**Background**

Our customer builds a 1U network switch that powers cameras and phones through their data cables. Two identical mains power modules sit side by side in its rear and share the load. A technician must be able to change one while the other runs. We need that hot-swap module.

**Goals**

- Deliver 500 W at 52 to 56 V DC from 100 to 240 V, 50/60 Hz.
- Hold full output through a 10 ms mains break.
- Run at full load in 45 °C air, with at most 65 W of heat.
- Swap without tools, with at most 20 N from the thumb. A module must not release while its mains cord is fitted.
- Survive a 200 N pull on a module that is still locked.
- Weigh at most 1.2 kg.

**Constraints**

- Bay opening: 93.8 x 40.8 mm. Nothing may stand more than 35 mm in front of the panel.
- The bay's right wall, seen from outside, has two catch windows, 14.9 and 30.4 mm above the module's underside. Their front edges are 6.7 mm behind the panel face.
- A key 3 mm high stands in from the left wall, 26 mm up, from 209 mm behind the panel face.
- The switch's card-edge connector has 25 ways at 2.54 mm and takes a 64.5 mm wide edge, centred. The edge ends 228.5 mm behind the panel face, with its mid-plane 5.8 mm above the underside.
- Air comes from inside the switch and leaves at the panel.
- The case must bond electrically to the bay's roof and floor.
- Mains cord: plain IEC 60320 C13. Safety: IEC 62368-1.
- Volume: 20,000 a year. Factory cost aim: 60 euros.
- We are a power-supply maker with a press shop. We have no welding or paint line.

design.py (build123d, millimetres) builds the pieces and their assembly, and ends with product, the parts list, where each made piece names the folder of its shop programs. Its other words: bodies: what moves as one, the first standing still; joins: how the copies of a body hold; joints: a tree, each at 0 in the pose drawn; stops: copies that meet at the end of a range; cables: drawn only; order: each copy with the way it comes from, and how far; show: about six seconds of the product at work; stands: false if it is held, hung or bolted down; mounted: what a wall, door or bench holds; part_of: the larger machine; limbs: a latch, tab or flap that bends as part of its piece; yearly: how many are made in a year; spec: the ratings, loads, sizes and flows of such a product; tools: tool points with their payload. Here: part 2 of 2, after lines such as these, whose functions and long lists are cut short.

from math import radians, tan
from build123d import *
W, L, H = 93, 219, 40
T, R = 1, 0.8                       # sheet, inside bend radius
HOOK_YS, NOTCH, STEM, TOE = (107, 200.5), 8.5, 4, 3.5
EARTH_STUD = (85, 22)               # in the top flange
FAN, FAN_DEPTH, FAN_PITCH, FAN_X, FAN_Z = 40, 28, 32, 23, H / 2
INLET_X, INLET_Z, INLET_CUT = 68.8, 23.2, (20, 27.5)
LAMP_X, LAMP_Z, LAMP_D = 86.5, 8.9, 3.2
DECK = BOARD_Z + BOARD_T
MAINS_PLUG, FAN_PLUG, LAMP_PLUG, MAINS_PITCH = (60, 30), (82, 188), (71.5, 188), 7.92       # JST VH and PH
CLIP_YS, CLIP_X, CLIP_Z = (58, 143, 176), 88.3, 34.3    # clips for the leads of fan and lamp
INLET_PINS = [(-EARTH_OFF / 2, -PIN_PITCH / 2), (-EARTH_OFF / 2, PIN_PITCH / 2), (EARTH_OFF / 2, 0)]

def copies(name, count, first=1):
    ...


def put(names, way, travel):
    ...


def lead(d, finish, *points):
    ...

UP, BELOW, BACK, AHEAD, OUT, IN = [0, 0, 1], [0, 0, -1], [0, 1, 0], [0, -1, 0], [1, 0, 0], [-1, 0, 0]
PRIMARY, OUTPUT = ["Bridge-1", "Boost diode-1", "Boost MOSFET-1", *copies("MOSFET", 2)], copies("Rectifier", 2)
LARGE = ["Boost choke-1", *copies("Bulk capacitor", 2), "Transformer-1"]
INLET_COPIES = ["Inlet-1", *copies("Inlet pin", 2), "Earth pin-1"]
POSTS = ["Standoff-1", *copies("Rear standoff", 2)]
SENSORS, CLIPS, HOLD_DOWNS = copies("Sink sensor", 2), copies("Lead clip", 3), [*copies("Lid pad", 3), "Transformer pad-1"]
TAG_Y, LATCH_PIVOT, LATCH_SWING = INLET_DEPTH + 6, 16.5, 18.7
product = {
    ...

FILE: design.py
    "cables": [
        # Live and neutral are soldered to the inlet before it is fitted, and end in one plug, which is not drawn
        *[lead(2.2, colour, ((INLET_X + INLET_PINS[k][0], TAG_Y, INLET_Z + INLET_PINS[k][1]), BACK), (bow, way),
               ((MAINS_PLUG[0], MAINS_PLUG[1] + side * MAINS_PITCH / 2, DECK + 10), BELOW))
          for k, bow, way, side, colour in ((1, (63, 28, 31), IN, -1, "brown rubber"), (0, (66.5, 29, 24), [0, 1, 1], 1, "blue rubber"))],
        lead(2.2, "#8fb52a rubber", ((INLET_X + INLET_PINS[2][0], TAG_Y, INLET_Z), BACK), ((73, 31, 29), UP), ((EARTH_STUD[0] - 7, EARTH_STUD[1] + 7, 36), [1, -1, 0])),
        # The leads of fan and lamp pass the mains side in insulating sleeves; each bundle is one cable, without its plug
        lead(2.4, "black rubber", ((41, T + FAN_DEPTH, 31), BACK), ((60, 42, 33), OUT), *[((CLIP_X - 0.9, y, CLIP_Z), BACK) for y in CLIP_YS],
             ((*FAN_PLUG, DECK + 6), BELOW)),
        lead(1.6, "black rubber", ((LAMP_X, T + 6, LAMP_Z), BACK), ((90, 16, 10), BACK), ((90, 36, 11), BACK),
             *[((CLIP_X + 1.2, y, CLIP_Z), BACK) for y in CLIP_YS], ((80, 192, 30), IN), ((*LAMP_PLUG, DECK + 6), BELOW))],

    "order": [
        put("Base-1", UP, 50), put(POSTS, BELOW, 10), put("Earth stud-1", UP, 12), put(copies("Corner rivet", 2), OUT, 10),
        put("Handle-1", AHEAD, 30), put(copies("Spring washer", 2), BACK, 12), {"put": ["Handle screw-1"], "path": [[0, 9, 0], [0, 0, 12], [0, 12, 0]]},
        put("Handle screw-2", BACK, 12), put(INLET_COPIES, AHEAD, 30),
        # The tab is moulded round the spring, not pushed on
        {"group": "latch", "steps": [put("Latch spring-1", UP, 30), put("Thumb tab-1", AHEAD, 25)]},
        {"put": ["@latch"], "path": [[-4.2, 0, 0], [0, -45, 0]]}, put(copies("Latch rivet", 2), OUT, 10),
        # A strip's spine goes into the rear slot, and its fingers are sprung over the bridge
        {"put": ["Finger strip-2"], "path": [[0, 1.6, 0], [0, 0, -6]]}, put("Status lamp-1", BACK, 8),
        put("Toothed washer-1", BELOW, 8), put("Earth lug-1", BELOW, 8), put("Spring washer-6", BELOW, 8), put("Earth nut-1", BELOW, 8),
        {"put": ["Floor liner-1"], "path": [[0, 0, 4.5], [0, 230, 0]]},
        {"group": "primary", "steps": [put("Primary sink-1", UP, 40), put(copies("Sink pin", 3), BELOW, 10), put("Thermal pad-1", OUT, 10),
                                       put(PRIMARY, OUT, 10), put(copies("Wave washer", 5), OUT, 15), put(copies("Device screw", 5), OUT, 15)]},
        {"group": "output", "steps": [put("Output sink-1", UP, 40), put(copies("Sink pin", 2, 4), BELOW, 10), put("Output pad-1", OUT, 10),
                                      put(OUTPUT, OUT, 10), put(copies("Wave washer", 2, 6), OUT, 15), put(copies("Device screw", 2, 6), OUT, 15)]},
        {"group": "card", "steps": [put("Control card-1", UP, 30), put("Card header-1", IN, 10)]},
        {"group": "board", "steps": [put("Main board-1", UP, 40), put(SENSORS, UP, 15), put("@primary", UP, 40), put("@output", UP, 40), put("@card", UP, 40),
                                     put(LARGE, UP, 40), put(copies("Board rest", 4), BELOW, 8)]},
        {"put": ["@board"], "path": [[0, 0, 2.9], [0, L, 0]]}, {"put": CLIPS, "path": [[-7, 0, 0], [0, 0, 20]]},
        put(copies("Spring washer", 3, 3), UP, 35), put(copies("Board screw", 3), UP, 35),
        put(["Fan frame-1", "Fan rotor-1"], UP, 45), put(copies("Fan screw", 4), AHEAD, 15),
        {"group": "lid", "steps": [put("Cover-1", UP, 50), {"put": ["Finger strip-1"], "path": [[0, 1.6, 0], [0, 0, 6]]},
                                   put("Top liner-1", [1, 0, -1], 40), put(HOLD_DOWNS, BELOW, 40)]},
        {"put": ["@lid"], "path": [[0, TOE + 0.2, 0], [-8, 0, 9], [0, 0, 45]]}, put(copies("Cover screw", 2), UP, 10), put(copies("Cover screw", 2, 3), IN, 10)],
    "show": [{"move": {"latch": LATCH_SWING}, "seconds": 1}, {"move": {"latch": 0}, "seconds": 0.7}, {"light": True, "seconds": 0.5},
             {"move": {"fan": 2160}, "seconds": 4, "steady": True}],
    # It takes 100 to 240 V; the watts are those at 100 V, where the loss is highest
    "spec": {"size": [259.5, 95.8, None], "grams": 1000, "volts": 230, "watts": 555,
             "mates": [["Inlet-1", "C14"], ["Base-1", "fan 40 seat"]],
             "swap": {"pull": AHEAD, "grip": "Handle-1", "release": "latch", "tools": False},
             "air": {"in": BACK, "watts": 55, "rise": 15, "inlet": 45},
             "loads": [{"on": "Handle-1", "newtons": 200, "way": AHEAD}]}}
